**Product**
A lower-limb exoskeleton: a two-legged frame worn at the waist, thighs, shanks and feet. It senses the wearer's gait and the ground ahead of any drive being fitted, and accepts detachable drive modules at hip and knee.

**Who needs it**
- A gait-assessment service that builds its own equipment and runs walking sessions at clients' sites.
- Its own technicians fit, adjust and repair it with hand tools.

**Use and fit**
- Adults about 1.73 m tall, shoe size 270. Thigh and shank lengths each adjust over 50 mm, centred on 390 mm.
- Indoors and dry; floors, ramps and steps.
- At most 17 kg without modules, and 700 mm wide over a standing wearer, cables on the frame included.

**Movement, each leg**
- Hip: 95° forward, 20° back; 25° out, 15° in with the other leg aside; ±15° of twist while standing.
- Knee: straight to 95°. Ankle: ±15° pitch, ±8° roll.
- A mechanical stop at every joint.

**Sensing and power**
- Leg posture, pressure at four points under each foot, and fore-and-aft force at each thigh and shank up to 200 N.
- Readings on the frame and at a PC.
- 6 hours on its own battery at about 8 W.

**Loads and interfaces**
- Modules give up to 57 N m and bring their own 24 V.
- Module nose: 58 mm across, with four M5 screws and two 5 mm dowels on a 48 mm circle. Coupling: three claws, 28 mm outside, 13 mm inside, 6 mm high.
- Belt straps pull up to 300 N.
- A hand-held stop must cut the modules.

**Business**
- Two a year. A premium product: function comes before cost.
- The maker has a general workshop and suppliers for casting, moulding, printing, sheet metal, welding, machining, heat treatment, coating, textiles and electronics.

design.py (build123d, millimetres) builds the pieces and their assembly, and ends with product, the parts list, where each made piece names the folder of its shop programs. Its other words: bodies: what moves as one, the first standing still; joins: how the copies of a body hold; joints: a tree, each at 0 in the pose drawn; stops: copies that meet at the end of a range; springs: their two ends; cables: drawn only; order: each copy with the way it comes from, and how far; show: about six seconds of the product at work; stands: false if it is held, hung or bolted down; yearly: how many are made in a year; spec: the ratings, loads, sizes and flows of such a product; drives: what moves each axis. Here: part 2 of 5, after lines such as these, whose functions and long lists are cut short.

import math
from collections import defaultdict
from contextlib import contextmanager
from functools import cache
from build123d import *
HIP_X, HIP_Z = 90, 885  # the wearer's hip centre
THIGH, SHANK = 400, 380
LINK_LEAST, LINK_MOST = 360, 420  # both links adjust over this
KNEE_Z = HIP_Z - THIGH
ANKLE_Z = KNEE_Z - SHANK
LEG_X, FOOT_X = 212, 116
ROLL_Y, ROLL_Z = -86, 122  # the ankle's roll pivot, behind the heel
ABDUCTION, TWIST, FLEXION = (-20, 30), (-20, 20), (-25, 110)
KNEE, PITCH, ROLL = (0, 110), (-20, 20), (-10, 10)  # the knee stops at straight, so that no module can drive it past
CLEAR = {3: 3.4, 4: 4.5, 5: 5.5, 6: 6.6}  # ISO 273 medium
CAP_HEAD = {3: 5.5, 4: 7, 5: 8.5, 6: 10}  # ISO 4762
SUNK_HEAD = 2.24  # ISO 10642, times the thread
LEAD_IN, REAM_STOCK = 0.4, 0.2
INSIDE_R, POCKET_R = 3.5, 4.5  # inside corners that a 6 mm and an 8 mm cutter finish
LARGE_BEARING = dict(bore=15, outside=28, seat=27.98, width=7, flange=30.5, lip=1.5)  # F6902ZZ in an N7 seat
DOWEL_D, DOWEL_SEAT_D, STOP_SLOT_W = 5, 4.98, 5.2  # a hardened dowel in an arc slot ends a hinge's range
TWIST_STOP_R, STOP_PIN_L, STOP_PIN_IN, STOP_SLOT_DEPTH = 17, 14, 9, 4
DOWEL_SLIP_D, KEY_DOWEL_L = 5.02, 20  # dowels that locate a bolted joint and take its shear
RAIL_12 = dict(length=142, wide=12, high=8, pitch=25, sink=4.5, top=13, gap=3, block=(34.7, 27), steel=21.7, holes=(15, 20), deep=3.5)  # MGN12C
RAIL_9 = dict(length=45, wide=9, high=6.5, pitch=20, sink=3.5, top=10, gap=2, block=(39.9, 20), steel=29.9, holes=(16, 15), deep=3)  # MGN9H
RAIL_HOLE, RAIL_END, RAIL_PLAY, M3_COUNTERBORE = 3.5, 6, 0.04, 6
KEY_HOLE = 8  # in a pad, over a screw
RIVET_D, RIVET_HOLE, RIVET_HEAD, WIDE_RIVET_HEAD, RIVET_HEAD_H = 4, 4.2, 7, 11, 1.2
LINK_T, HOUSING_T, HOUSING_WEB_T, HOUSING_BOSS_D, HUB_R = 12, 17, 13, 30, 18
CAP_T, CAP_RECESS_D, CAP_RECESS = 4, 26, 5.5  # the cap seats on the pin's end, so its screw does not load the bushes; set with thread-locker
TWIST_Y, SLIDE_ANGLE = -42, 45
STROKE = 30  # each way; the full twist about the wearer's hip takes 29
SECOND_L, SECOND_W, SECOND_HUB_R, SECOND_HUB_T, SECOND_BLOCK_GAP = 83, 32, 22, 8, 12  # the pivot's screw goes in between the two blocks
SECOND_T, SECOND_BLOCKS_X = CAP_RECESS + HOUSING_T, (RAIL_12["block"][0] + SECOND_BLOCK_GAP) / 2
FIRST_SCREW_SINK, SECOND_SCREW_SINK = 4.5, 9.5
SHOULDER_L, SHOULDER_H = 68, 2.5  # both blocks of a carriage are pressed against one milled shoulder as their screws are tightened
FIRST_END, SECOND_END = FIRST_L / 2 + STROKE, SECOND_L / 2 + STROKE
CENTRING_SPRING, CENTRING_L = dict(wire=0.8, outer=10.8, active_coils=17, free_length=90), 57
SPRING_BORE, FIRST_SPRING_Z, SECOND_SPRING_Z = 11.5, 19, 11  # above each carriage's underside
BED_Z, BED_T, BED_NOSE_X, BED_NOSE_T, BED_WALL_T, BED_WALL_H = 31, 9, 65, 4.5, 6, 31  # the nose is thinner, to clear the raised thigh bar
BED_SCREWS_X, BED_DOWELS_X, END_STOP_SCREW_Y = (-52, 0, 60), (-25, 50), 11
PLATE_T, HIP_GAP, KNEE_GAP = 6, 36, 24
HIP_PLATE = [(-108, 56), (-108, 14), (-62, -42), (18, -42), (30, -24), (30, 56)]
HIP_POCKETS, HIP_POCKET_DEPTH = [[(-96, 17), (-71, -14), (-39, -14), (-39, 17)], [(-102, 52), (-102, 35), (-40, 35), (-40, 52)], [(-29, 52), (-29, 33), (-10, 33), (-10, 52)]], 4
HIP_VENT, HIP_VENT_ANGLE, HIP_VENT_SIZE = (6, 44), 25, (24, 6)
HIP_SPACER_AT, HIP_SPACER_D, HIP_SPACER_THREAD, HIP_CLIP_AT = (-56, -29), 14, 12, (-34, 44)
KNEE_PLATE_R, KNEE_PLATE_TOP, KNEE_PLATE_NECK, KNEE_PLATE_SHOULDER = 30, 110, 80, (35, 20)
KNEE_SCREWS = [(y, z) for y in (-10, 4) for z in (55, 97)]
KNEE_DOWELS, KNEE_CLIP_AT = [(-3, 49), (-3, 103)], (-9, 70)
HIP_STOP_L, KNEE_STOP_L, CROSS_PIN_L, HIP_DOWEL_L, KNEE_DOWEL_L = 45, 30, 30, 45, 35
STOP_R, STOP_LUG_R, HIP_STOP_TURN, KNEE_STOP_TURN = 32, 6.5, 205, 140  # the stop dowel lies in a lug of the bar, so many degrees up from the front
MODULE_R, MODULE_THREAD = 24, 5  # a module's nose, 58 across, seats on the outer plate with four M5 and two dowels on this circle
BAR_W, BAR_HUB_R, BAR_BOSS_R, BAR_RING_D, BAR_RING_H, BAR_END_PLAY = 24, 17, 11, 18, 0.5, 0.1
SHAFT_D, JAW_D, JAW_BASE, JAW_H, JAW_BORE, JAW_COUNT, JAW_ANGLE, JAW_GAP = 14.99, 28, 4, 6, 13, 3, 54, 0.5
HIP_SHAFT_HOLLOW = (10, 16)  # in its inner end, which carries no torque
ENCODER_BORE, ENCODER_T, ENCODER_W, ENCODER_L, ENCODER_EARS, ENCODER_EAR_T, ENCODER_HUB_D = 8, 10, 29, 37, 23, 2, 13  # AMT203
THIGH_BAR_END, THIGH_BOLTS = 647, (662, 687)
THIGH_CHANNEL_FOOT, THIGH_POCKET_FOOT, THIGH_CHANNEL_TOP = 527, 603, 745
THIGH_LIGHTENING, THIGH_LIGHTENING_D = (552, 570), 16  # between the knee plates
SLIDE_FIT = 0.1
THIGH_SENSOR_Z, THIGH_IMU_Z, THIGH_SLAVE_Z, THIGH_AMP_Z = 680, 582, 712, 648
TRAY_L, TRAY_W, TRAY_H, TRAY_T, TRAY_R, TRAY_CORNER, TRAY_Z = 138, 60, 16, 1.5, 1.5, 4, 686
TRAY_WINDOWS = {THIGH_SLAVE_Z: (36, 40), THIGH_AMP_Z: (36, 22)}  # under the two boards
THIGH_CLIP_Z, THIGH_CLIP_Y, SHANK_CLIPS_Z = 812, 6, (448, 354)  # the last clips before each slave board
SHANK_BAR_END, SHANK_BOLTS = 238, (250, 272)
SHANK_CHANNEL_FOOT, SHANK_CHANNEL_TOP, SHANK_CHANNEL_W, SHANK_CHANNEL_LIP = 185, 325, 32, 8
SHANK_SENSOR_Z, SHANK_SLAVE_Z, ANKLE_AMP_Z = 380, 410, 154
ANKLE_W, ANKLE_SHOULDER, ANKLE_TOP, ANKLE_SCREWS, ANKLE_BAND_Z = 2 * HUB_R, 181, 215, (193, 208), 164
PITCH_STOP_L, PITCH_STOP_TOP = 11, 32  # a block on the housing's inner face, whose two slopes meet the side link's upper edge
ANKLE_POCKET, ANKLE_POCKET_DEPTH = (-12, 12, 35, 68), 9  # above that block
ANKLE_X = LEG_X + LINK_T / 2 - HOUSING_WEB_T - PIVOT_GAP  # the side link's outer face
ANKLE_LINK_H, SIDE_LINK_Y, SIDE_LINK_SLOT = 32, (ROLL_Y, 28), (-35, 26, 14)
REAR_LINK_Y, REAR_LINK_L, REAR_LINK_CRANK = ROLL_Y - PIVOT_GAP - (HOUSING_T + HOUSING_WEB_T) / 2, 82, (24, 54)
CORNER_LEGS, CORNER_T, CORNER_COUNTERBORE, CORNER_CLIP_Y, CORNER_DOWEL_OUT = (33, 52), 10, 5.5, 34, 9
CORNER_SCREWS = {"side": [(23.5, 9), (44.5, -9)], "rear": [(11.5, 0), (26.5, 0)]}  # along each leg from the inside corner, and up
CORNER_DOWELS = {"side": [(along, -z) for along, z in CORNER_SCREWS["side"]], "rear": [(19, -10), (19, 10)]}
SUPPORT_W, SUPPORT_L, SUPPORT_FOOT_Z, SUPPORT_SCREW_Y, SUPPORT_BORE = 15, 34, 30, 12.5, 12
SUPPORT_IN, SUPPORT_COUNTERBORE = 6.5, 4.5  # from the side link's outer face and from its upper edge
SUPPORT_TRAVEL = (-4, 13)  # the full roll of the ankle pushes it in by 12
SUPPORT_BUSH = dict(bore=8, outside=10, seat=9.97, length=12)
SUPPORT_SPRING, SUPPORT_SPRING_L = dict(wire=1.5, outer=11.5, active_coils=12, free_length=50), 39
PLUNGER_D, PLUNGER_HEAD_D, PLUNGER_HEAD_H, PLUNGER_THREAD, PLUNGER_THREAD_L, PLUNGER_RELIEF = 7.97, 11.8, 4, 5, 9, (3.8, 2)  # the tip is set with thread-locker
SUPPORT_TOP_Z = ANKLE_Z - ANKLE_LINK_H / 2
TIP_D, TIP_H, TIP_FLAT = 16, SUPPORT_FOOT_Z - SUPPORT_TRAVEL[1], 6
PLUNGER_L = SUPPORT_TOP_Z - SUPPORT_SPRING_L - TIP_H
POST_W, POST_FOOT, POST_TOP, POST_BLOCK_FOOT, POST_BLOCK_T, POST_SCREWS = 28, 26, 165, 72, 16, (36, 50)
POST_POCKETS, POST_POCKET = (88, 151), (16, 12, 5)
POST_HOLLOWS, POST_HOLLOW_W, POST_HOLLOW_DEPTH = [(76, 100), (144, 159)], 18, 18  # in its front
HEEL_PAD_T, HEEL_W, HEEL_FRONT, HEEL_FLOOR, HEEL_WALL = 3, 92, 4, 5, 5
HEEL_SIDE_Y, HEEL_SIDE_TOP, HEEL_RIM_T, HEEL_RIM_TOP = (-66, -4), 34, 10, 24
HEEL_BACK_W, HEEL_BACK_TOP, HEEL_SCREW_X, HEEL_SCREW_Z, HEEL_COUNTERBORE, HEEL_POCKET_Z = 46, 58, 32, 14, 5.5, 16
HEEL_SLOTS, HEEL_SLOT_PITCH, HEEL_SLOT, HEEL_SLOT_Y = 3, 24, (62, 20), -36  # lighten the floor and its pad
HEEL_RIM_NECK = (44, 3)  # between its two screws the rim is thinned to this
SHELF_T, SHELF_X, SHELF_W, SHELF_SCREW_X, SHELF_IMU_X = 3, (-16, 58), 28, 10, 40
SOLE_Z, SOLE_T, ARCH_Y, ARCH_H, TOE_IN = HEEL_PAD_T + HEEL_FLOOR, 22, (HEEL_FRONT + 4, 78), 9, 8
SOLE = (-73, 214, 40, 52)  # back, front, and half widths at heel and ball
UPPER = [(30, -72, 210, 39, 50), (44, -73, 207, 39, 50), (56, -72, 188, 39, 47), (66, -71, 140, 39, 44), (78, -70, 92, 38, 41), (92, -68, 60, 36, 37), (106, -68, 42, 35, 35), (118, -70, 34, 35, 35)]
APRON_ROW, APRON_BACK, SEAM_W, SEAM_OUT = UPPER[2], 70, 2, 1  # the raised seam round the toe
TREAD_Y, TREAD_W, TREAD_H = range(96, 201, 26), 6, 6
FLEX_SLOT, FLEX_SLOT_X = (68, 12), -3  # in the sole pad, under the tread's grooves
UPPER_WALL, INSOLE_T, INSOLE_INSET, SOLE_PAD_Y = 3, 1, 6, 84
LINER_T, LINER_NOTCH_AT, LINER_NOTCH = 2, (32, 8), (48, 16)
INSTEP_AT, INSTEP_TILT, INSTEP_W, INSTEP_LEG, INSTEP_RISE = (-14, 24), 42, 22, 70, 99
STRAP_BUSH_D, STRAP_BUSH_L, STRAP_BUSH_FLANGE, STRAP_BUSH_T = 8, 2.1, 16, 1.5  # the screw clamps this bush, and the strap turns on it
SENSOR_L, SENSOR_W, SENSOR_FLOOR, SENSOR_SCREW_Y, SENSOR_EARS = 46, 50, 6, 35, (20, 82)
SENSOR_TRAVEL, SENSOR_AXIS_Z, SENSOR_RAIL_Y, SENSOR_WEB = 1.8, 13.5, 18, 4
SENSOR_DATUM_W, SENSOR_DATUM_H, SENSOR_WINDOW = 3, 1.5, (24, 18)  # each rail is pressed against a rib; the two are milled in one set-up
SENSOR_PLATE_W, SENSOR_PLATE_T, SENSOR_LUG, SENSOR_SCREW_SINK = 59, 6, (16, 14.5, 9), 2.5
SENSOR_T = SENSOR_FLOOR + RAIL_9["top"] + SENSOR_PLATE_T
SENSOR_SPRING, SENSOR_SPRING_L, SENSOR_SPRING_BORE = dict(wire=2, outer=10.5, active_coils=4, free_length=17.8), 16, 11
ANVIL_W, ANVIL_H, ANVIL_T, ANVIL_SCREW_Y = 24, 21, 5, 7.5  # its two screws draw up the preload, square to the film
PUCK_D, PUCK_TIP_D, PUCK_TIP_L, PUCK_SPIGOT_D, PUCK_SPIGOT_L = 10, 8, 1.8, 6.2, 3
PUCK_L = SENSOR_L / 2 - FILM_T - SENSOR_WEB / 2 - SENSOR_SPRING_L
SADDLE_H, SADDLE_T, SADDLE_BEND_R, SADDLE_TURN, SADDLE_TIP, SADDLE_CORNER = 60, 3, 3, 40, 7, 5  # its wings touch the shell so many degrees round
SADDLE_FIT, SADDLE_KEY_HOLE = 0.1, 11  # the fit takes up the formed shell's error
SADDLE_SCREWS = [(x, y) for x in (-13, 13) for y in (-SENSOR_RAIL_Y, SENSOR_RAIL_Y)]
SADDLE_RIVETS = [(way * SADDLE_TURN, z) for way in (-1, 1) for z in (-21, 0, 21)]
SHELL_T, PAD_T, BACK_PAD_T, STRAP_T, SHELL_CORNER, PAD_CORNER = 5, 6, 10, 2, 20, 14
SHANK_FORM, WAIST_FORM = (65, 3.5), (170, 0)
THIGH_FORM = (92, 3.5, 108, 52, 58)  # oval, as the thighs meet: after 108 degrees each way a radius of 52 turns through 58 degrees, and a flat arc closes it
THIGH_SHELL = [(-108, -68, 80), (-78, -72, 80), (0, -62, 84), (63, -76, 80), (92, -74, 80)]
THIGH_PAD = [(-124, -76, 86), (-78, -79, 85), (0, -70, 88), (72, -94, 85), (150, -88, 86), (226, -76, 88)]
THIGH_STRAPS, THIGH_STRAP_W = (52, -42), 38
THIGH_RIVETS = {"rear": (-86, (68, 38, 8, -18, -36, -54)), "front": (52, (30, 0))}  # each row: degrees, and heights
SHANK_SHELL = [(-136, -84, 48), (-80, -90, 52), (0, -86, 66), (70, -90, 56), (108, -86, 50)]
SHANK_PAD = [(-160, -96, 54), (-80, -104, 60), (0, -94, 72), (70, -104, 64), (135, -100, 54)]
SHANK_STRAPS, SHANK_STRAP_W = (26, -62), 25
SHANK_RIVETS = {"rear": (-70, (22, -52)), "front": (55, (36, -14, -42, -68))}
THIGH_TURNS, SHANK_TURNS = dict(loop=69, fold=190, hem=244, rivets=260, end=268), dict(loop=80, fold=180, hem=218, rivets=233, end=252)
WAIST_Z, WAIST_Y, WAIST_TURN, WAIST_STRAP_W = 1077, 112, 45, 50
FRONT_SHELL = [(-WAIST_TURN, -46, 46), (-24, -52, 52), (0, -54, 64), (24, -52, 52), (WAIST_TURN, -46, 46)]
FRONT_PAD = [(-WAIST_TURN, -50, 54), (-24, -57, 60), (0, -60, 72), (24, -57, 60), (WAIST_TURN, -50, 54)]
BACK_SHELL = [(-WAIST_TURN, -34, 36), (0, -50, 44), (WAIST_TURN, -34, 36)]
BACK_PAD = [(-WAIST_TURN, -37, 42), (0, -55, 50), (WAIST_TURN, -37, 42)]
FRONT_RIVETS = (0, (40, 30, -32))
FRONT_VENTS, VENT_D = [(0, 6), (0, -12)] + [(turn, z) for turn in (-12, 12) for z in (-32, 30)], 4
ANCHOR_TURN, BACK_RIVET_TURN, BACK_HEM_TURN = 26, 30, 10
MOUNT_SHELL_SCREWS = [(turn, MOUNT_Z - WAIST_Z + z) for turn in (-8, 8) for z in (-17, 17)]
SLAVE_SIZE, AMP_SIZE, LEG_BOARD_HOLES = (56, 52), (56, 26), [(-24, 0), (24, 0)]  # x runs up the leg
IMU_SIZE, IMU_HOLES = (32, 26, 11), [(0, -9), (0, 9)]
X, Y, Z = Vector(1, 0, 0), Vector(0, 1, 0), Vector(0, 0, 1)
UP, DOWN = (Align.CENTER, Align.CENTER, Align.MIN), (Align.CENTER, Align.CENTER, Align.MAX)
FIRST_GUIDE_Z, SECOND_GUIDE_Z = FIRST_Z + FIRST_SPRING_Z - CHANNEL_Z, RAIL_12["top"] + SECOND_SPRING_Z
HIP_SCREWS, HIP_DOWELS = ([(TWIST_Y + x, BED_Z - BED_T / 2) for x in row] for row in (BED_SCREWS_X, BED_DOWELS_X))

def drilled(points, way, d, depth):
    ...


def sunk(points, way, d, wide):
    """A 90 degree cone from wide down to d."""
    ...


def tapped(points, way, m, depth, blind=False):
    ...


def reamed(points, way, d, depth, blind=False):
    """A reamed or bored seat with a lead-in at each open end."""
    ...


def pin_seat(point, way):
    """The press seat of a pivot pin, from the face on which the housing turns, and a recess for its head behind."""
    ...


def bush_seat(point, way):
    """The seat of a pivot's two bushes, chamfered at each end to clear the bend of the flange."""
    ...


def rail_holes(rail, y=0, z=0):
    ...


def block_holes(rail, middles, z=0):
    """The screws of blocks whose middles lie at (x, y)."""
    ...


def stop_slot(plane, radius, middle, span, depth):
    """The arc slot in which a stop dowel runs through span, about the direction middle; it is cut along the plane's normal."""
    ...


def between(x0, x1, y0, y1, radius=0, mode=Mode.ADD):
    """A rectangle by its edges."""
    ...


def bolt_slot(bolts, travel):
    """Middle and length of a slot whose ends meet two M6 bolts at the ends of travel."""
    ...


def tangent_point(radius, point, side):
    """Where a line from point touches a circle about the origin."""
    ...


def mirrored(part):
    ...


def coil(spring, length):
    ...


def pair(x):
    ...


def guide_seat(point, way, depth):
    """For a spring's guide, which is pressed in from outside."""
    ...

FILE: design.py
def make_second_carriage():
    """Its underside lies on two blocks, at z = 0; it carries the twist bushes, with room for the cap under them."""
    top = Plane.XY.offset(SECOND_T)
    with BuildPart() as carriage:
        with BuildSketch():
            RectangleRounded(SECOND_L, SECOND_W, 3)
        extrude(amount=SECOND_T)
        with BuildSketch(top) as hub:
            RectangleRounded(SECOND_L, SECOND_W, 3)
            Circle(SECOND_HUB_R)
            fillet(hub.vertices().filter_by(lambda v: abs(v.X) < SECOND_HUB_R), 6.5)
        extrude(amount=-SECOND_HUB_T)
        with BuildSketch():
            between(-SHOULDER_L / 2, SHOULDER_L / 2, RAIL_12["block"][1] / 2, SECOND_W / 2)
        extrude(amount=-SHOULDER_H)
        drilled([(0, 0, 0)], Z, CAP_RECESS_D, CAP_RECESS)
        bush_seat((0, 0, CAP_RECESS), Z)
        screws = block_holes(RAIL_12, pair(SECOND_BLOCKS_X), SECOND_T)
        drilled(screws, -Z, CLEAR[3], SECOND_T)
        drilled(screws, -Z, M3_COUNTERBORE, SECOND_SCREW_SINK)
        for way in (-1, 1):
            stop_slot(Plane(top.origin, X, -Z), TWIST_STOP_R, 180 + way * SLIDE_ANGLE, TWIST, STOP_SLOT_DEPTH)  # one for each leg
            mouth = [(way * SECOND_L / 2, 0, SECOND_SPRING_Z)]
            drilled(mouth, -way * X, SPRING_BORE, CENTRING_L - STROKE)
            sunk(mouth, -way * X, SPRING_BORE, SPRING_BORE + 2 * LEAD_IN)
    return carriage.part


def end_stop_screws(x):
    return [Vector(x, way * END_STOP_SCREW_Y, -BED_T / 2) for way in (-1, 1)]


def make_hip_bed():
    """The second slide's rail lies on z = 0; the two hip plates are dowelled to its sides."""
    half, front = HIP_GAP / 2, SECOND_END + BED_WALL_T
    with BuildPart() as bed:
        with BuildSketch(Plane.XZ):
            between(-SECOND_END, BED_NOSE_X, -BED_T, 0)
            between(BED_NOSE_X, front, -BED_NOSE_T, 0)
            between(SECOND_END, front, 0, BED_WALL_H)
        extrude(amount=half, both=True)
        tapped(rail_holes(RAIL_12), -Z, 3, BED_T)
        tapped(end_stop_screws(-SECOND_END), X, 4, 11, blind=True)
        reamed([(x, -half, -BED_T / 2) for x in BED_DOWELS_X], Y, DOWEL_SEAT_D, HIP_GAP)
        for way in (-1, 1):
            tapped([(x, way * half, -BED_T / 2) for x in BED_SCREWS_X], -way * Y, 4, 11.5, blind=True)
        guide_seat((front, 0, SECOND_GUIDE_Z), -X, BED_WALL_T)
    return bed.part


def make_end_stop():
    """Closes the bed's rear end, once the blocks are on their rail."""
    back = -SECOND_END - BED_WALL_T
    with BuildPart() as stop:
        with BuildSketch(Plane.YZ.offset(back)):
            between(-HIP_GAP / 2, HIP_GAP / 2, -BED_T, BED_WALL_H, 2)
        extrude(amount=BED_WALL_T)
        drilled(end_stop_screws(back), X, CLEAR[4], BED_WALL_T)
        guide_seat((back, 0, SECOND_GUIDE_Z), X, BED_WALL_T)
    return stop.part


def make_centring_spring():
    return coil(CENTRING_SPRING, CENTRING_L)


# ================================================================ hip flexion and knee: the joint's axis is x; a plate's inner face lies at x = 0
def stop_depth(pin, gap):
    return (pin - gap) / 2 + 0.3


def module_seat():
    """Where a module's housing is held: the dowel holes centre it on the shaft and take its torque, and the screws keep it on."""
    tapped([(Y * MODULE_R).rotate(Axis.X, turn) for turn in (45, 135, 225, 315)], X, MODULE_THREAD, PLATE_T)
    reamed([(0, way * MODULE_R, 0) for way in (-1, 1)], X, DOWEL_SLIP_D, PLATE_T)


def make_hip_plate_a():
    with BuildPart() as plate:
        with BuildSketch(Plane.YZ) as outline:
            Polygon(*HIP_PLATE, align=None)
            fillet(outline.vertices(), 6)
            with Locations(HIP_VENT):
                SlotOverall(*HIP_VENT_SIZE, rotation=HIP_VENT_ANGLE, mode=Mode.SUBTRACT)
        extrude(amount=PLATE_T)
        with BuildSketch(Plane.YZ) as pockets:
            for corners in HIP_POCKETS:
                Polygon(*corners, align=None)
            fillet(pockets.vertices(), 7)
        extrude(amount=HIP_POCKET_DEPTH, mode=Mode.SUBTRACT)
        reamed([(0, 0, 0)], X, LARGE_BEARING["seat"], PLATE_T)
        stop_slot(Plane.YZ, STOP_R, HIP_STOP_TURN, FLEXION, stop_depth(HIP_STOP_L, HIP_GAP))
        drilled([(0, *p) for p in HIP_SCREWS], X, CLEAR[4], PLATE_T)
        sunk([(PLATE_T, *p) for p in HIP_SCREWS], -X, CLEAR[4], 4 * SUNK_HEAD)  # flush under a module's nose
        reamed([(0, *p) for p in HIP_DOWELS], X, DOWEL_SLIP_D, PLATE_T)
        drilled([(0, *HIP_SPACER_AT)], X, CLEAR[5], PLATE_T)
        tapped([(0, *HIP_CLIP_AT)], X, 4, PLATE_T)
        module_seat()
    return plate.part


def make_hip_plate_b():
    return mirrored(make_hip_plate_a())


def make_hip_spacer():
    with BuildPart() as spacer:
        Cylinder(HIP_SPACER_D / 2, HIP_GAP)
        chamfer(spacer.edges().filter_by(GeomType.CIRCLE), 0.5)
        for way in (-1, 1):
            tapped([(0, 0, way * HIP_GAP / 2)], -way * Z, 5, HIP_SPACER_THREAD, blind=True)
    return spacer.part


def make_knee_plate_a():
    back, front, (wide, high) = -BAR_W / 2 - PLATE_T, BAR_W / 2, KNEE_PLATE_SHOULDER
    y, z = tangent_point(KNEE_PLATE_R, KNEE_PLATE_SHOULDER, -1)
    with BuildPart() as plate:
        with BuildSketch(Plane.YZ) as outline:
            with BuildLine():
                Polyline((y, z), (wide, high), (front, KNEE_PLATE_TOP), (back, KNEE_PLATE_TOP), (back, KNEE_PLATE_NECK), (-wide, high), (-y, z))
                ThreePointArc((-y, z), (0, -KNEE_PLATE_R), (y, z))
            make_face()
            fillet(outline.vertices().filter_by(lambda v: v.Y > 1), 6.5)
        extrude(amount=PLATE_T)
        reamed([(0, 0, 0)], X, LARGE_BEARING["seat"], PLATE_T)
        stop_slot(Plane.YZ, STOP_R, KNEE_STOP_TURN, (-KNEE[1], -KNEE[0]), stop_depth(KNEE_STOP_L, KNEE_GAP))
        drilled([(0, *p) for p in KNEE_SCREWS], X, CLEAR[4], PLATE_T)
        reamed([(0, *p) for p in KNEE_DOWELS], X, DOWEL_SLIP_D, PLATE_T)
        tapped([(0, *KNEE_CLIP_AT)], X, 4, PLATE_T)
        tapped([(0, 0, way * ENCODER_EARS) for way in (-1, 1)], X, 3, PLATE_T)
        module_seat()
    return plate.part


def make_knee_plate_b():
    return mirrored(make_knee_plate_a())


def jaw_neck(gap):
    """Along the shaft from the link's middle: the outer bearing's outer face, and the underside of the head."""
    return gap / 2 - LARGE_BEARING["lip"] + LARGE_BEARING["width"], gap / 2 + PLATE_T + JAW_GAP


def jaw_shaft(gap, tail):
    """The shaft along z, with three claws on its head for a drive module. One claw lies in line with the cross hole, and clocks it."""
    shoulder, head = jaw_neck(gap)
    top = head + JAW_BASE + JAW_H
    with BuildPart() as shaft:
        Cylinder(SHAFT_D / 2, 2 * shoulder)
        chamfer(shaft.edges().group_by(Axis.Z)[0], 0.5)
        if tail:
            with Locations((0, 0, -shoulder)):
                Cylinder(ENCODER_BORE / 2 - 0.01, tail, align=DOWN)
            chamfer(shaft.edges().group_by(Axis.Z)[0], 0.5)
        with Locations((0, 0, shoulder)):
            Cylinder(BAR_RING_D / 2, head - shoulder, align=UP)
        with Locations((0, 0, head)):
            Cylinder(JAW_D / 2, JAW_BASE, align=UP)
        with BuildSketch(Plane.XY.offset(top)):
            with PolarLocations(0, JAW_COUNT):
                Polygon((0, 0), *[tuple((X * JAW_D).rotate(Axis.Z, way * JAW_ANGLE / 2))[:2] for way in (-1, 1)], align=None)
            Circle(JAW_D / 2, mode=Mode.INTERSECT)
            Circle(JAW_BORE / 2, mode=Mode.SUBTRACT)
        extrude(amount=-JAW_H)
        drilled([(-SHAFT_D, 0, 0)], X, DOWEL_D, 2 * SHAFT_D)
    return shaft.part


def make_hip_shaft():
    with BuildPart() as shaft:
        add(jaw_shaft(HIP_GAP, 0))
        drilled([(0, 0, -jaw_neck(HIP_GAP)[0])], Z, *HIP_SHAFT_HOLLOW)
    return shaft.part


def encoder_tail():
    return KNEE_GAP / 2 + PLATE_T + ENCODER_T - 1 - jaw_neck(KNEE_GAP)[0]


def make_knee_shaft():
    return jaw_shaft(KNEE_GAP, encoder_tail())


def stop_place(turn):
    return (Y * STOP_R).rotate(Axis.X, turn)


def hinged_bar(length, gap, stop_turn):
    """A blue bar that hangs from its hub; the hub's rings bear on the inner rings of the two bearings."""
    half, stop = (gap - BAR_END_PLAY) / 2 - LARGE_BEARING["lip"], stop_place(stop_turn)
    with BuildPart() as bar:
        with BuildSketch(Plane.YZ) as outline:
            Circle(BAR_HUB_R)
            between(-BAR_W / 2, BAR_W / 2, -length, 0)
            SlotCenterPoint((stop.Y / 2, stop.Z / 2), (stop.Y, stop.Z), 2 * STOP_LUG_R)
            fillet(outline.vertices().filter_by(lambda v: math.hypot(v.X, v.Y) < BAR_HUB_R + 2 and v.X < BAR_HUB_R - 1), 8)
            fillet(outline.vertices().group_by(Axis.Y)[0], 2)
        extrude(amount=LINK_T / 2, both=True)
        with BuildSketch(Plane.YZ):
            Circle(BAR_BOSS_R)
            with Locations((stop.Y, stop.Z)):
                Circle(STOP_LUG_R)
        extrude(amount=half - BAR_RING_H, both=True)
        with BuildSketch(Plane.YZ):
            Circle(BAR_RING_D / 2)
        extrude(amount=half, both=True)
        reamed([(-half, 0, 0)], X, LARGE_BEARING["bore"], 2 * half)
        reamed([stop + X * (BAR_RING_H - half)], X, DOWEL_SEAT_D, 2 * (half - BAR_RING_H))
        drilled([(0, BAR_HUB_R, 0)], -Y, DOWEL_SEAT_D, BAR_HUB_R + STOP_R)  # the shaft's cross hole is matched to this one on assembly
    return bar.part


def make_thigh_bar():
    with BuildPart() as bar:
        add(hinged_bar(HIP_Z - THIGH_BAR_END, HIP_GAP, HIP_STOP_TURN))
        tapped([(0, -BAR_W / 2, z - HIP_Z) for z in THIGH_BOLTS], Y, 6, BAR_W)
        tapped([(-LINK_T / 2, way * THIGH_CLIP_Y, THIGH_CLIP_Z - HIP_Z) for way in (-1, 1)], X, 4, LINK_T)
    return bar.part


def board_holes(*heights):
    return [z + x for z in heights for x, _ in LEG_BOARD_HOLES]


def make_thigh_channel():
    """Heights are above the floor. Open to the front; the bolts draw the bar against its rear wall."""
    half, back, front = KNEE_GAP / 2, -BAR_W / 2 - PLATE_T, BAR_W / 2
    middle, length = bolt_slot(THIGH_BOLTS, (LINK_LEAST - THIGH, LINK_MOST - THIGH))
    with BuildPart() as channel:
        with BuildSketch(Plane.XZ.offset(-front)):
            between(-half, half, THIGH_CHANNEL_FOOT, THIGH_CHANNEL_TOP, 1)
            with Locations((0, middle)):
                SlotOverall(length, CLEAR[6], rotation=90, mode=Mode.SUBTRACT)
        extrude(amount=front - back)
        with BuildSketch(Plane.XZ.offset(-front)):
            between(-(LINK_T + SLIDE_FIT) / 2, (LINK_T + SLIDE_FIT) / 2, THIGH_POCKET_FOOT - 2, THIGH_CHANNEL_TOP + 10, 5.5)
        extrude(amount=BAR_W, mode=Mode.SUBTRACT)
        tapped([(-half, y, KNEE_Z + z) for y, z in KNEE_SCREWS] + [(-half, 0, THIGH_SENSOR_Z + way * SENSOR_SCREW_Y) for way in (-1, 1)], X, 4, 2 * half)
        reamed([(-half, y, KNEE_Z + z) for y, z in KNEE_DOWELS], X, DOWEL_SEAT_D, 2 * half)
        drilled([(-half, 0, z) for z in THIGH_LIGHTENING], X, THIGH_LIGHTENING_D, 2 * half)
        tapped([(-half, 0, z) for z in board_holes(THIGH_SLAVE_Z, THIGH_AMP_Z)], X, 3, 2 * half)
        tapped([(0, back, THIGH_IMU_Z + z) for _, z in IMU_HOLES], Y, 3, 7, blind=True)
    return channel.part


def make_board_tray():
    """Its floor lies on z = 0; x runs up the thigh."""
    with BuildPart() as tray:
        with BuildSketch(Plane.YZ):
            between(-TRAY_W / 2, TRAY_W / 2, 0, 2 * TRAY_H, TRAY_R + TRAY_T)
            between(TRAY_T - TRAY_W / 2, TRAY_W / 2 - TRAY_T, TRAY_T, 2 * TRAY_H, TRAY_R, Mode.SUBTRACT)
            between(-TRAY_W, TRAY_W, TRAY_H, 3 * TRAY_H, mode=Mode.SUBTRACT)
        extrude(amount=TRAY_L / 2, both=True)
        fillet(tray.edges().filter_by(Axis.Y).group_by(Axis.Z)[-1], TRAY_CORNER)
        with BuildSketch():
            for z, size in TRAY_WINDOWS.items():
                with Locations((z - TRAY_Z, 0)):
                    RectangleRounded(*size, TRAY_CORNER)
        extrude(amount=TRAY_T, mode=Mode.SUBTRACT)
        drilled([(z - TRAY_Z, 0, 0) for z in board_holes(THIGH_SLAVE_Z, THIGH_AMP_Z)], Z, CLEAR[3], TRAY_T)
    return tray.part


def make_shank_bar():
    with BuildPart() as bar:
        add(hinged_bar(KNEE_Z - SHANK_BAR_END, KNEE_GAP, KNEE_STOP_TURN))
        tapped([(-LINK_T / 2, 0, z - KNEE_Z) for z in SHANK_BOLTS], X, 6, LINK_T)
        tapped([(-LINK_T / 2, 0, SHANK_SENSOR_Z + way * SENSOR_SCREW_Y - KNEE_Z) for way in (-1, 1)], X, 4, LINK_T)
        tapped([(-LINK_T / 2, 0, z - KNEE_Z) for z in board_holes(SHANK_SLAVE_Z)], X, 3, LINK_T)
        tapped([(0, BAR_W / 2, z - KNEE_Z) for z in SHANK_CLIPS_Z], -Y, 4, 7, blind=True)
    return bar.part


def make_shank_channel():
    """Heights are above the floor; x = 0 is the face on which the bar slides."""
    middle, length = bolt_slot(SHANK_BOLTS, (LINK_LEAST - SHANK, LINK_MOST - SHANK))
    with BuildPart() as channel:
        with BuildSketch(Plane.XY.offset(SHANK_CHANNEL_FOOT)):
            between(-SHANK_CHANNEL_LIP, PLATE_T, -SHANK_CHANNEL_W / 2, SHANK_CHANNEL_W / 2)
            between(-SHANK_CHANNEL_LIP, 0, -(BAR_W + SLIDE_FIT) / 2, (BAR_W + SLIDE_FIT) / 2, mode=Mode.SUBTRACT)
        extrude(amount=SHANK_CHANNEL_TOP - SHANK_CHANNEL_FOOT)
        with BuildSketch(Plane.YZ):
            with Locations((0, middle)):
                SlotOverall(length, CLEAR[6], rotation=90)
        extrude(amount=PLATE_T, mode=Mode.SUBTRACT)
        drilled([(0, 0, z) for z in ANKLE_SCREWS], X, CLEAR[5], PLATE_T)
    return channel.part

# ================================================================ ankle
def make_ankle_housing():
    """Its inner face lies at x = 0."""
    shoulder, top, tilt = ANKLE_SHOULDER - ANKLE_Z, ANKLE_TOP - ANKLE_Z, math.radians(PITCH[1])
    apex = ANKLE_LINK_H / 2 / math.cos(tilt)
    with BuildPart() as housing:
        with BuildSketch(Plane.YZ) as outline:
            Circle(HUB_R)
            between(-ANKLE_W / 2, ANKLE_W / 2, 0, shoulder)
            between(-BAR_W / 2, BAR_W / 2, 0, top)
            fillet(outline.vertices().filter_by(lambda v: abs(v.Y - shoulder) < 1 and abs(v.X) < BAR_W / 2 + 1), INSIDE_R)
            fillet(outline.vertices().group_by(Axis.Y)[-1], 2)
        extrude(amount=HOUSING_WEB_T)
        with BuildSketch(Plane.YZ):
            Circle(HOUSING_BOSS_D / 2)
        extrude(amount=HOUSING_T)
        with BuildSketch(Plane.YZ):
            edge = apex + HUB_R * math.tan(tilt)
            Polygon((0, apex), (HUB_R, edge), (HUB_R, PITCH_STOP_TOP), (-HUB_R, PITCH_STOP_TOP), (-HUB_R, edge), align=None)
        extrude(amount=-PITCH_STOP_L)
        with BuildSketch(Plane.YZ):
            between(*ANKLE_POCKET, POCKET_R)
        extrude(amount=ANKLE_POCKET_DEPTH, mode=Mode.SUBTRACT)
        bush_seat((0, 0, 0), X)
        tapped([(0, 0, z - ANKLE_Z) for z in ANKLE_SCREWS], X, 5, HOUSING_WEB_T)
        tapped([(HOUSING_WEB_T, 0, z - ANKLE_Z) for z in board_holes(ANKLE_AMP_Z)], -X, 3, 7.5, blind=True)
    return housing.part


def corner_holes(pattern, leg, up=1):
    """On the face of the side link or the rear link, from the inside corner."""
    return [(Y if leg == "side" else -X) * along + Z * up * z for along, z in pattern[leg]]


def make_ankle_side_link():
    corner = Y * REAR_LINK_Y
    with BuildPart() as link:
        with BuildSketch(Plane.YZ):
            between(*SIDE_LINK_Y, -ANKLE_LINK_H / 2, ANKLE_LINK_H / 2, 3)
            with Locations((SIDE_LINK_SLOT[0], 0)):
                SlotOverall(*SIDE_LINK_SLOT[1:], mode=Mode.SUBTRACT)
        extrude(amount=-LINK_T)
        pin_seat((0, 0, 0), -X)
        tapped([corner + p for p in corner_holes(CORNER_SCREWS, "side")], -X, 5, LINK_T)
        reamed([corner + p for p in corner_holes(CORNER_DOWELS, "side")], -X, DOWEL_SEAT_D, LINK_T)
        screws = [Vector(-SUPPORT_IN, way * SUPPORT_SCREW_Y, ANKLE_LINK_H / 2) for way in (-1, 1)]
        drilled(screws, -Z, CLEAR[4], ANKLE_LINK_H)
        drilled(screws, -Z, CAP_HEAD[4] + 0.5, SUPPORT_COUNTERBORE)
        drilled([p - Z * ANKLE_LINK_H for p in screws], Z, CAP_HEAD[4] + 0.5, SUPPORT_COUNTERBORE)  # it is turned over for the left leg
    return link.part


def make_ankle_corner():
    """Its origin is the inside corner."""
    inward, forward = CORNER_LEGS
    with BuildPart() as corner:
        with BuildSketch() as plan:
            between(-inward, CORNER_T, -CORNER_T, forward)
            between(-inward, 0, 0, forward, mode=Mode.SUBTRACT)
            fillet(plan.vertices().sort_by_distance((0, 0, 0))[0], 4.5)
            fillet(plan.vertices().sort_by_distance((CORNER_T, -CORNER_T, 0))[0], 12)
        extrude(amount=ANKLE_LINK_H / 2, both=True)
        for leg, out in (("side", X), ("rear", -Y)):
            drilled(corner_holes(CORNER_SCREWS, leg), out, CLEAR[5], CORNER_T)
            drilled([p + out * CORNER_T for p in corner_holes(CORNER_SCREWS, leg)], -out, CAP_HEAD[5] + 1, CORNER_COUNTERBORE)
            drilled(corner_holes(CORNER_DOWELS, leg), out, DOWEL_SLIP_D, CORNER_T)
        tapped([(0, CORNER_CLIP_Y, 0)], X, 4, CORNER_T)
    return corner.part


def make_ankle_rear_link():
    """The roll pivot lies on the y axis."""
    half, drop, (first, second) = ANKLE_LINK_H / 2, ANKLE_Z - ROLL_Z, REAR_LINK_CRANK
    corner = Vector(ANKLE_X - FOOT_X, -HOUSING_WEB_T / 2, drop)
    with BuildPart() as link:
        with BuildSketch(Plane.XZ) as outline:
            with BuildLine():
                Polyline((0, -half), (first, -half), (second, drop - half), (REAR_LINK_L, drop - half), (REAR_LINK_L, drop + half), (second, drop + half), (first, half), (0, half))
                CenterArc((0, 0), half, 90, 180)
            make_face()
            fillet(outline.vertices().filter_by(lambda v: 1 < v.X < REAR_LINK_L - 1), 12)
        extrude(amount=HOUSING_WEB_T / 2, both=True)
        with BuildSketch(Plane.XZ):
            Circle(HOUSING_BOSS_D / 2)
        extrude(amount=HOUSING_T / 2, both=True)
        bush_seat((0, -HOUSING_T / 2, 0), Y)
        tapped([corner + p for p in corner_holes(CORNER_SCREWS, "rear")], Y, 5, HOUSING_WEB_T)
        reamed([corner + p for p in corner_holes(CORNER_DOWELS, "rear")], Y, DOWEL_SEAT_D, HOUSING_WEB_T)
    return link.part


def make_support_housing():
    """Its top lies at z = 0."""
    height = SUPPORT_TOP_Z - SUPPORT_FOOT_Z
    with BuildPart() as housing:
        with BuildSketch(Plane.YZ) as outline:
            between(-SUPPORT_L / 2, SUPPORT_L / 2, -height, 0)
            fillet(outline.vertices().group_by(Axis.Y)[0], 3)
        extrude(amount=SUPPORT_W / 2, both=True)
        drilled([(0, 0, 0)], -Z, SUPPORT_BORE, SUPPORT_SPRING_L + PLUNGER_HEAD_H - SUPPORT_TRAVEL[0])
        drilled([(0, 0, 0)], -Z, SUPPORT_BUSH["seat"], height)
        sunk([(0, 0, -height)], Z, SUPPORT_BUSH["seat"], SUPPORT_BUSH["seat"] + 2 * LEAD_IN)
        tapped([(0, way * SUPPORT_SCREW_Y, 0) for way in (-1, 1)], -Z, 4, 10, blind=True)
    return housing.part


def make_support_plunger():
    """z = 0 is the shoulder on which the tip seats."""
    with BuildPart() as plunger:
        with Locations((0, 0, PLUNGER_L)):
            Cylinder(PLUNGER_HEAD_D / 2, PLUNGER_HEAD_H, align=DOWN)
            Cylinder(PLUNGER_D / 2, PLUNGER_L, align=DOWN)
        chamfer(plunger.edges().group_by(Axis.Z)[0] + plunger.edges().group_by(Axis.Z)[-1], 0.5)
        Cylinder(PLUNGER_RELIEF[0] / 2, PLUNGER_RELIEF[1], align=DOWN)
        with Locations((0, 0, -PLUNGER_RELIEF[1])):
            Cylinder(PLUNGER_THREAD / 2, PLUNGER_THREAD_L - PLUNGER_RELIEF[1], align=DOWN)
        chamfer(plunger.edges().group_by(Axis.Z)[0], 0.6)
    return plunger.part


def make_support_tip():
    with BuildPart() as tip:
        Cylinder(TIP_D / 2, TIP_H, align=UP)
        fillet(tip.edges().group_by(Axis.Z)[0], (TIP_D - TIP_FLAT) / 2)
        chamfer(tip.edges().group_by(Axis.Z)[-1], 1)
        tapped([(0, 0, TIP_H)], -Z, PLUNGER_THREAD, PLUNGER_THREAD_L + 2, blind=True)
    return tip.part


def make_support_spring():
    return coil(SUPPORT_SPRING, SUPPORT_SPRING_L)


# ================================================================ heel cuff and shoe; heights are above the floor
def make_heel_post():
    """The rear link lies in its notch, whose two faces end the roll."""
    tilt, half = math.radians(ROLL[1]), POST_W / 2
    notch = (ANKLE_LINK_H / 2 + half * math.sin(tilt)) / math.cos(tilt)
    with BuildPart() as post:
        with BuildSketch(Plane.XZ) as outline:
            between(-half, half, POST_FOOT, POST_TOP)
            fillet(outline.vertices().group_by(Axis.Y)[-1], half - 2)
        extrude(amount=-LINK_T)
        with BuildSketch(Plane.XZ):
            add(outline.sketch_local)
            between(-half, half, ROLL_Z - notch, ROLL_Z + notch, mode=Mode.SUBTRACT)
            between(-half, half, 0, POST_BLOCK_FOOT, mode=Mode.SUBTRACT)
        extrude(amount=POST_BLOCK_T)
        with BuildSketch(Plane.XZ.offset(POST_BLOCK_T)):
            with Locations(*[(0, z) for z in POST_POCKETS]):
                RectangleRounded(*POST_POCKET[:2], INSIDE_R)
        extrude(amount=-POST_POCKET[2], mode=Mode.SUBTRACT)
        with BuildSketch(Plane.XZ.offset(-LINK_T)):
            for low, high in POST_HOLLOWS:
                between(-POST_HOLLOW_W / 2, POST_HOLLOW_W / 2, low, high, POCKET_R)
        extrude(amount=POST_HOLLOW_DEPTH, mode=Mode.SUBTRACT)
        pin_seat((0, 0, ROLL_Z), Y)
        tapped([(0, 0, z) for z in POST_SCREWS], Y, 5, LINK_T)
    return post.part


def heel_screws():
    return [(way * HEEL_SCREW_X, HEEL_SCREW_Z) for way in (-1, 1)] + [(0, z) for z in POST_SCREWS]


def make_heel_back():
    with BuildPart() as back:
        with BuildSketch(Plane.XZ) as outline:
            between(-HEEL_W / 2, HEEL_W / 2, HEEL_PAD_T, HEEL_RIM_TOP)
            between(-HEEL_BACK_W / 2, HEEL_BACK_W / 2, HEEL_PAD_T, HEEL_BACK_TOP)
            fillet(outline.vertices().filter_by(lambda v: abs(v.Y - HEEL_RIM_TOP) < 1 and abs(v.X) < HEEL_W / 2 - 1), 6.5)
            fillet(outline.vertices().filter_by(lambda v: abs(v.X) > HEEL_W / 2 - 1 or v.Y > HEEL_BACK_TOP - 1), 2)
        extrude(amount=LINK_T)
        with BuildSketch(Plane.XZ.offset(LINK_T)):
            with Locations((0, HEEL_POCKET_Z)):
                RectangleRounded(*POST_POCKET[:2], INSIDE_R)
        extrude(amount=-POST_POCKET[2], mode=Mode.SUBTRACT)
        points = [(x, -LINK_T, z) for x, z in heel_screws()]
        drilled(points, Y, CLEAR[5], LINK_T)
        drilled(points, Y, CAP_HEAD[5] + 1.5, HEEL_COUNTERBORE)
        tapped([(way * SHELF_SCREW_X, -LINK_T / 2, HEEL_BACK_TOP) for way in (-1, 1)], -Z, 3, 7, blind=True)
    return back.part


def heel_slots():
    with Locations((0, HEEL_SLOT_Y)), GridLocations(HEEL_SLOT_PITCH, 1, HEEL_SLOTS, 1):
        SlotOverall(*HEEL_SLOT, rotation=90, mode=Mode.SUBTRACT)


def make_heel_tray():
    half = HEEL_W / 2
    with BuildPart() as tray:
        with BuildSketch(Plane.XY.offset(HEEL_PAD_T)):
            between(-half, half, ROLL_Y, HEEL_FRONT, 2)
            heel_slots()
        extrude(amount=HEEL_FLOOR)
        with BuildSketch(Plane.XY.offset(SOLE_Z)):
            between(-half, half, ROLL_Y, ROLL_Y + HEEL_RIM_T, 2)
            between(-HEEL_RIM_NECK[0] / 2, HEEL_RIM_NECK[0] / 2, ROLL_Y + HEEL_RIM_NECK[1], 0, POCKET_R, Mode.SUBTRACT)
        extrude(amount=HEEL_RIM_TOP - SOLE_Z)
        with BuildSketch(Plane.XY.offset(SOLE_Z)):
            between(half - HEEL_WALL, half, *HEEL_SIDE_Y, 2)
            mirror(about=Plane.YZ)
        extrude(amount=HEEL_SIDE_TOP - SOLE_Z)
        tapped([(way * HEEL_SCREW_X, ROLL_Y, HEEL_SCREW_Z) for way in (-1, 1)], Y, 5, HEEL_RIM_T)
        tapped([(-half, *INSTEP_AT)], X, 4, HEEL_W)
    return tray.part


def make_sensor_shelf():
    with BuildPart() as shelf:
        with BuildSketch():
            between(*SHELF_X, -SHELF_W, 0, 3)
        extrude(amount=SHELF_T / 2, both=True)
        drilled([(way * SHELF_SCREW_X, -LINK_T / 2, SHELF_T / 2) for way in (-1, 1)], -Z, CLEAR[3], SHELF_T)
        tapped([(SHELF_IMU_X, y - SHELF_W / 2, SHELF_T / 2) for _, y in IMU_HOLES], -Z, 3, SHELF_T)
    return shelf.part


def make_heel_pad():
    with BuildPart() as pad:
        with BuildSketch():
            between(-HEEL_W / 2, HEEL_W / 2, ROLL_Y - LINK_T, HEEL_FRONT, 4)
            heel_slots()
        extrude(amount=HEEL_PAD_T)
    return pad.part


def footprint(z, back, front, heel, ball, inset=0):
    """A level section of the right shoe."""
    heel, ball, back, front = heel - inset, ball - inset, back + inset, front - inset
    stations = [(0.035, 0.6 * heel), (0.135, 0.95 * heel), (0.3, heel), (0.5, (heel + ball) / 2), (0.7, ball), (0.86, 0.86 * ball), (0.965, 0.49 * ball)]
    ring = [(0, 0), *stations, (1, 0), *[(f, -w) for f, w in stations[::-1]]]
    lengths = [(back + f * (front - back), w) for f, w in ring]
    return Face(Wire(Edge.make_spline([Vector(w - TOE_IN * (max(y, 0) / SOLE[1]) ** 2, y, z) for y, w in lengths], periodic=True, parameters=list(range(len(ring) + 1)))))


def make_sole_pad():
    with BuildPart() as pad:
        extrude(footprint(0, *SOLE, 1), amount=SOLE_Z / 2, both=True)
        with Locations((0, SOLE_PAD_Y, 0)):
            Box(2 * HEEL_W, 2 * SOLE[1], 2 * SOLE_Z, align=(Align.CENTER, Align.MAX, Align.CENTER), mode=Mode.SUBTRACT)
        with BuildSketch():
            with Locations(*[(FLEX_SLOT_X, y) for y in TREAD_Y[:-1]]):
                SlotOverall(*FLEX_SLOT)
        extrude(amount=SOLE_Z, both=True, mode=Mode.SUBTRACT)
    return pad.part


def make_insole():
    with BuildPart() as insole:
        extrude(footprint(0, *UPPER[0][1:], INSOLE_INSET), amount=INSOLE_T / 2, both=True)
    return insole.part


def make_insole_liner():  # glue doesn't hold on the polypropylene sheet, so the films are bonded under a liner that is stitched to it
    with BuildPart() as liner:
        extrude(footprint(0, *UPPER[0][1:], INSOLE_INSET), amount=LINER_T / 2, both=True)
        with BuildSketch():
            with Locations(LINER_NOTCH_AT):  # the lead comes up here, beside the arch
                SlotOverall(*LINER_NOTCH, rotation=90)
        extrude(amount=LINER_T, both=True, mode=Mode.SUBTRACT)
    return liner.part


@cache
def make_right_shoe():
    room = [(UPPER[0][0] - 1, *UPPER[0][1:]), *[(z - UPPER_WALL, *rest) for z, *rest in UPPER[1:-1]], (UPPER[-1][0] + 1, *UPPER[-1][1:])]
    with BuildPart() as shoe:
        extrude(footprint(*APRON_ROW, -SEAM_OUT), amount=SEAM_W / 2, both=True)
        split(bisect_by=Plane.ZX.offset(APRON_BACK))
        loft([footprint(*row) for row in UPPER])
        loft([footprint(*row, UPPER_WALL) for row in room], ruled=True, mode=Mode.SUBTRACT)
        extrude(footprint(SOLE_Z, *SOLE), amount=SOLE_T, dir=Z)
        with BuildSketch(Plane.YZ):
            Polygon((ARCH_Y[0], SOLE_Z), (ARCH_Y[1], SOLE_Z), (ARCH_Y[0] + ARCH_H, SOLE_Z + ARCH_H), (ARCH_Y[0], SOLE_Z + ARCH_H), align=None)
            with Locations(*[(y, SOLE_Z) for y in TREAD_Y]):
                Rectangle(TREAD_W, 2 * TREAD_H)
        extrude(amount=HEEL_W, both=True, mode=Mode.SUBTRACT)
    return shoe.part


def make_left_shoe():
    return mirrored(make_right_shoe())


def make_instep_strap():
    """An arch in the xy plane, from one anchor screw over the shoe to the other."""
    half = HEEL_W / 2
    with BuildPart() as strap:
        with BuildSketch():
            for grow, mode in ((STRAP_T, Mode.ADD), (0, Mode.SUBTRACT)):
                with Locations((0, INSTEP_LEG)):
                    Ellipse(half + grow, INSTEP_RISE - INSTEP_LEG + grow, mode=mode)
            between(-HEEL_W, HEEL_W, -HEEL_W, INSTEP_LEG, mode=Mode.SUBTRACT)
            between(half, half + STRAP_T, -INSTEP_W / 2, INSTEP_LEG)
            between(-half - STRAP_T, -half, -INSTEP_W / 2, INSTEP_LEG)
        extrude(amount=INSTEP_W / 2, both=True)
        fillet(strap.edges().filter_by(Axis.X).group_by(Axis.Y)[0], INSTEP_W / 2 - 1)
        drilled([(-HEEL_W, 0, 0)], X, STRAP_BUSH_D + 0.2, 2 * HEEL_W)
    return strap.part


def make_strap_bush():
    """Its end seats on the heel tray, at z = 0."""
    with BuildPart() as bush:
        Cylinder(STRAP_BUSH_D / 2, STRAP_BUSH_L, align=UP)
        with Locations((0, 0, STRAP_BUSH_L)):
            Cylinder(STRAP_BUSH_FLANGE / 2, STRAP_BUSH_T, align=UP)
        drilled([(0, 0, 0)], Z, CLEAR[4], STRAP_BUSH_L + STRAP_BUSH_T)
    return bush.part


def make_instep_buckle():
    """The ratchet, on the strap's outer leg."""
    root = HEEL_W / 2 + STRAP_T
    with BuildPart() as buckle:
        with BuildSketch() as side:
            Polygon((root, INSTEP_LEG - 26), (root + 7, INSTEP_LEG - 24), (root + 12, INSTEP_LEG - 8), (root + 9, INSTEP_LEG + 16), (root + 5, INSTEP_LEG + 16), (root + 5, INSTEP_LEG), (root, INSTEP_LEG), align=None)
            fillet(side.vertices().filter_by(lambda v: v.X > root + 6), 2)
        extrude(amount=INSTEP_W / 2 + 1, both=True)
        with Locations((root + 10, INSTEP_LEG - 12, 0)):
            Box(10, 14, INSTEP_W - 8, mode=Mode.SUBTRACT)
    return buckle.part


# ================================================================ cuff force sensor
SENSOR_RAILS = [(0, way * SENSOR_RAIL_Y) for way in (-1, 1)]


def make_sensor_base():
    with BuildPart() as base:
        with BuildSketch() as plan:
            RectangleRounded(SENSOR_L, SENSOR_W, 2)
            RectangleRounded(*SENSOR_EARS, 4)  # the screws lie clear of the slider, so that the sensor comes off in one piece
            fillet(plan.vertices().filter_by(lambda v: abs(v.X) < SENSOR_EARS[0] / 2 + 1 and abs(v.Y) < SENSOR_W / 2 + 1), 6.5)
            RectangleRounded(*SENSOR_WINDOW, 6.5, mode=Mode.SUBTRACT)
        extrude(amount=SENSOR_FLOOR)
        with BuildSketch(Plane.XY.offset(SENSOR_FLOOR)):
            with GridLocations(1, 2 * SENSOR_RAIL_Y - RAIL_9["wide"] - SENSOR_DATUM_W, 1, 2):
                Rectangle(SENSOR_L, SENSOR_DATUM_W)
        extrude(amount=SENSOR_DATUM_H)
        points = [(0, way * SENSOR_SCREW_Y, SENSOR_FLOOR) for way in (-1, 1)]
        drilled(points, -Z, CLEAR[4], SENSOR_FLOOR)
        sunk(points, -Z, CLEAR[4], 4 * SUNK_HEAD)
        tapped([p for _, y in SENSOR_RAILS for p in rail_holes(RAIL_9, y)], Z, 3, SENSOR_FLOOR)
        for end in (-1, 1):
            tapped([(end * SENSOR_L / 2, way * ANVIL_SCREW_Y, SENSOR_FLOOR / 2) for way in (-1, 1)], -end * X, 3, 8, blind=True)
    return base.part


ANVIL_SCREWS = [(SENSOR_FLOOR / 2 - SENSOR_AXIS_Z, way * ANVIL_SCREW_Y) for way in (-1, 1)]


def make_sensor_anvil():
    """The film lies on its top, at the origin; x points toward the cuff."""
    with BuildPart() as anvil:
        with BuildSketch():
            between(-SENSOR_AXIS_Z, ANVIL_H - SENSOR_AXIS_Z, -ANVIL_W / 2, ANVIL_W / 2, 2)
        extrude(amount=-ANVIL_T)
        drilled([(*p, 0) for p in ANVIL_SCREWS], -Z, CLEAR[3], ANVIL_T)
    return anvil.part


def make_sensor_slider():
    """A plate across the two blocks, with a lug between them that seats both springs."""
    half, (lug_l, lug_w, lug_h), underside = SENSOR_L / 2 - SENSOR_TRAVEL, SENSOR_LUG, Plane.XY.offset(SENSOR_T - SENSOR_PLATE_T)
    with BuildPart() as slider:
        with BuildSketch(underside):
            RectangleRounded(2 * half, SENSOR_PLATE_W, 2)
            between(lug_l / 2, SENSOR_L, -lug_w / 2, lug_w / 2, INSIDE_R, Mode.SUBTRACT)
            between(-SENSOR_L, -lug_l / 2, -lug_w / 2, lug_w / 2, INSIDE_R, Mode.SUBTRACT)
        extrude(amount=SENSOR_PLATE_T)
        with BuildSketch(underside):
            Rectangle(lug_l, lug_w)
        extrude(amount=-lug_h)
        for way in (-1, 1):
            drilled([(way * SENSOR_WEB / 2, 0, SENSOR_AXIS_Z)], way * X, SENSOR_SPRING_BORE, half)
        screws = block_holes(RAIL_9, SENSOR_RAILS, SENSOR_T)
        drilled(screws, -Z, CLEAR[3], SENSOR_PLATE_T)
        drilled(screws, -Z, M3_COUNTERBORE, SENSOR_SCREW_SINK)
        tapped([(*p, SENSOR_T) for p in SADDLE_SCREWS], -Z, 4, SENSOR_PLATE_T)
    return slider.part


def make_sensor_puck():
    """The spring seats on z = 0 and the tip presses the film."""
    with BuildPart() as puck:
        Cylinder(PUCK_D / 2, PUCK_L - PUCK_TIP_L, align=UP)
        Cylinder(PUCK_TIP_D / 2, PUCK_L, align=UP)
        Cylinder(PUCK_SPIGOT_D / 2, PUCK_SPIGOT_L, align=DOWN)
        chamfer(puck.edges().group_by(Axis.Z)[0], 0.5)
    return puck.part


def make_sensor_spring():
    return coil(SENSOR_SPRING, SENSOR_SPRING_L)


# ================================================================ shells, pads and straps: x points out of the form at its middle line, which runs along z
def form_axis(form):
    radius, taper, *_ = form
    return Axis((-radius, 0, 0), Z.rotate(Axis.Y, -taper))


def about(axis, degrees):
    return Pos(axis.position) * Location((0, 0, 0), axis.direction, degrees) * Pos(-axis.position)


@cache
def oval_arcs(form):
    """The four tangent cones of an oval form, which share their apex: first and last turn, radius, axis, and degrees about that axis.
    The three inner ones share the rest of the 360 degrees by their lengths."""
    radius, taper, wrap, tight, tight_turn = form
    apex, move = -Z * radius / math.tan(math.radians(taper)), about(form_axis(form), wrap)
    centre = (move * Pos(-tight, 0, 0)).position
    edge = Plane(about(Axis(centre, centre - apex), tight_turn) * move)
    flat = edge.origin.Y / edge.x_dir.Y
    flat_turn = 2 * math.degrees(math.asin(edge.origin.Y * math.hypot(flat, apex.Z) / flat / -apex.Z))
    corner = wrap + (360 - 2 * wrap) * tight * tight_turn / (2 * tight * tight_turn + flat * flat_turn)
    arcs = [(wrap, corner, tight, centre, tight_turn), (corner, 360 - corner, flat, edge.origin - edge.x_dir * flat, flat_turn), (360 - corner, 360 - wrap, tight, Vector(centre.X, -centre.Y, centre.Z), tight_turn)]
    return [(-wrap, wrap, radius, form_axis(form), 2 * wrap)] + [(first, last, r, Axis(middle, middle - apex), degrees) for first, last, r, middle, degrees in arcs]


def stretches(form, start, end):
    """The way round a form from start to end, cone by cone."""
    if len(form) == 2:
        return [(start, end, form[0], form_axis(form), end - start)]
    spans = [(max(first + lap, start), min(last + lap, end), radius, axis, degrees / (last - first)) for lap in (-360, 0, 360) for first, last, radius, axis, degrees in oval_arcs(form)]
    return [(first, last, radius, axis, rate * (last - first)) for first, last, radius, axis, rate in spans if last > first]


def round_form(form, turn):
    """The move that carries the form's middle line round by turn."""
    move = Location()
    for *_, axis, degrees in stretches(form, 0, turn % 360):
        move = about(axis, degrees) * move
    return move


def on_form(form, turn, z, out=0):
    """A plane that touches the form: its normal points out and its x runs forward round the form."""
    return Plane(round_form(form, turn) * Plane((out, 0, z), Y, X).location)


def edges_at(form, rows, corner, turn):
    (a, low0, high0), (b, low1, high1) = next((pair for pair in zip(rows, rows[1:]) if turn <= pair[1][0]), rows[-2:])
    blend = (1 - math.cos(math.pi * (turn - a) / (b - a))) / 2
    from_end = math.radians(min(turn - rows[0][0], rows[-1][0] - turn)) * form[0]
    rounding = corner - math.sqrt(corner**2 - max(0.85 * corner - from_end, 0) ** 2)
    return low0 + (low1 - low0) * blend + rounding, high0 + (high1 - high0) * blend - rounding


def wrapped(form, rows, outer, thickness, corner, holes=()):
    """A sheet that lies round a form, with its outer face at outer. holes: (diameter, places)."""  # a pad is cut flat and takes this shape in its shell
    first, last, axis = rows[0][0], rows[-1][0], form_axis(form)
    near = [math.degrees(corner * share / form[0]) for share in (-0.05, 0, 0.1, 0.25, 0.45, 0.7, 1)]
    count = math.ceil(math.radians(last - first - 2 * near[-1]) * form[0] / 11)
    turns = [first + a for a in near] + [first + near[-1] + (last - first - 2 * near[-1]) * k / count for k in range(1, count)] + [last - a for a in near[::-1]]
    with BuildPart() as sheet:
        for start, _, _, cone_axis, degrees in stretches(form, first, last):
            with BuildSketch(Plane(round_form(form, start) * Plane.XZ.location)):
                between(outer - thickness, outer, min(row[1] for row in rows) - 5, max(row[2] for row in rows) + 5)
            revolve(axis=cone_axis, revolution_arc=degrees)
        for edge, way in ((0, -1), (1, 1)):
            rails = [Edge.make_spline([(round_form(form, turn) * Pos(out, 0, edges_at(form, rows, corner, turn)[edge])).position for turn in turns], parameters=turns) for out in (outer - thickness - 5, outer + 5)]
            extrude(Face.make_surface_from_curves(*rails), amount=60, dir=axis.direction * way, mode=Mode.SUBTRACT)
        for d, places in holes:
            with Locations(*[on_form(form, *place, outer - thickness / 2) for place in places]):
                Cylinder(d / 2, 2 * thickness, mode=Mode.SUBTRACT)
    return sheet.part


def saddle_bends(form):
    """A saddle's bend: how far it lies from the middle line, how far it leans from that line, and its angle. Both bends point to the form's apex."""
    half, taper = math.radians(SADDLE_TURN / 2), math.radians(form[1])
    lean, fold = math.atan(math.tan(half) * math.sin(taper)), 2 * math.asin(math.sin(half) * math.cos(taper))
    return (form[0] + SADDLE_FIT) / math.tan(taper) * math.sin(lean), math.degrees(lean), math.degrees(fold)


def cuff_saddle(form):
    """Bent plate: its flat middle is screwed to the sensor's slider, metal on metal, and its two wings are riveted to the shell."""
    reach, lean, fold = saddle_bends(form)
    bend, wing = Vector(SADDLE_FIT, reach), Y.rotate(Axis.Z, fold)
    tip, outer_bend = bend + wing * (reach + SADDLE_TIP), bend + Vector(SADDLE_T, SADDLE_T * math.tan(math.radians(fold / 2)))
    with BuildPart() as saddle:
        with BuildSketch(Plane.XY.rotated((-lean, 0, 0))) as section:
            Polygon((SADDLE_FIT, -SADDLE_T), (SADDLE_FIT + SADDLE_T, -SADDLE_T), outer_bend, tip + X.rotate(Axis.Z, fold) * SADDLE_T, tip, bend, align=None)
            fillet(section.vertices().sort_by_distance(bend)[0], SADDLE_BEND_R)
            fillet(section.vertices().sort_by_distance(outer_bend)[0], SADDLE_BEND_R + SADDLE_T)
        extrude(amount=SADDLE_H / 2, both=True)
        fillet(saddle.edges().filter_by(lambda e: abs(e.length - SADDLE_T) < 0.01 and e.center().Y > reach + SADDLE_TIP), SADDLE_CORNER)
        split(bisect_by=Plane.ZX)
        mirror(about=Plane.ZX)
        drilled([(0, *p) for p in SADDLE_SCREWS], X, CLEAR[4], 2 * SADDLE_T)
        for place in SADDLE_RIVETS:
            face = on_form(form, *place)
            drilled([face.origin], face.z_dir, RIVET_HOLE, 2 * SADDLE_T)
    return saddle.part


def make_thigh_saddle():
    return cuff_saddle(THIGH_FORM)


def make_shank_saddle():
    return cuff_saddle(SHANK_FORM)


def row_places(*rows):
    return [(turn, z) for turn, heights in rows for z in heights]


def strap_rivets(turn, z, width):
    return [(turn, z + way * width / 4) for way in (-1, 1)]


def cuff_holes(form, straps, width, turns, rows):
    fixings = [place for z in straps for place in [(turns["loop"], z), *strap_rivets(turns["rivets"] - 360, z, width)]]
    return [(RIVET_HOLE, row_places(*rows.values()) + fixings + SADDLE_RIVETS), (SADDLE_KEY_HOLE, [(math.degrees(math.asin(y / (form[0] - SHELL_T / 2))), z) for y, z in SADDLE_SCREWS])]


THIGH_SHELL_SHEET = (THIGH_FORM, THIGH_SHELL, 0, SHELL_T, SHELL_CORNER, cuff_holes(THIGH_FORM, THIGH_STRAPS, THIGH_STRAP_W, THIGH_TURNS, THIGH_RIVETS))
THIGH_PAD_SHEET = (THIGH_FORM, THIGH_PAD, -SHELL_T, PAD_T, PAD_CORNER)
SHANK_SHELL_SHEET = (SHANK_FORM, SHANK_SHELL, 0, SHELL_T, SHELL_CORNER, cuff_holes(SHANK_FORM, SHANK_STRAPS, SHANK_STRAP_W, SHANK_TURNS, SHANK_RIVETS))
SHANK_PAD_SHEET = (SHANK_FORM, SHANK_PAD, -SHELL_T, PAD_T, PAD_CORNER)
FRONT_SHELL_SHEET = (WAIST_FORM, FRONT_SHELL, 0, SHELL_T, SHELL_CORNER, [(RIVET_HOLE, row_places(FRONT_RIVETS) + [(way * ANCHOR_TURN, 0) for way in (-1, 1)]), (VENT_D, FRONT_VENTS)])
FRONT_PAD_SHEET = (WAIST_FORM, FRONT_PAD, -SHELL_T, PAD_T, PAD_CORNER)
BACK_SHELL_SHEET = (WAIST_FORM, BACK_SHELL, 0, SHELL_T, SHELL_CORNER, [(CLEAR[4], MOUNT_SHELL_SCREWS), (RIVET_HOLE, [place for way in (-1, 1) for place in strap_rivets(way * BACK_RIVET_TURN, 0, WAIST_STRAP_W)])])
BACK_PAD_SHEET = (WAIST_FORM, BACK_PAD, -SHELL_T, BACK_PAD_T, PAD_CORNER, [(KEY_HOLE, MOUNT_SHELL_SCREWS)])
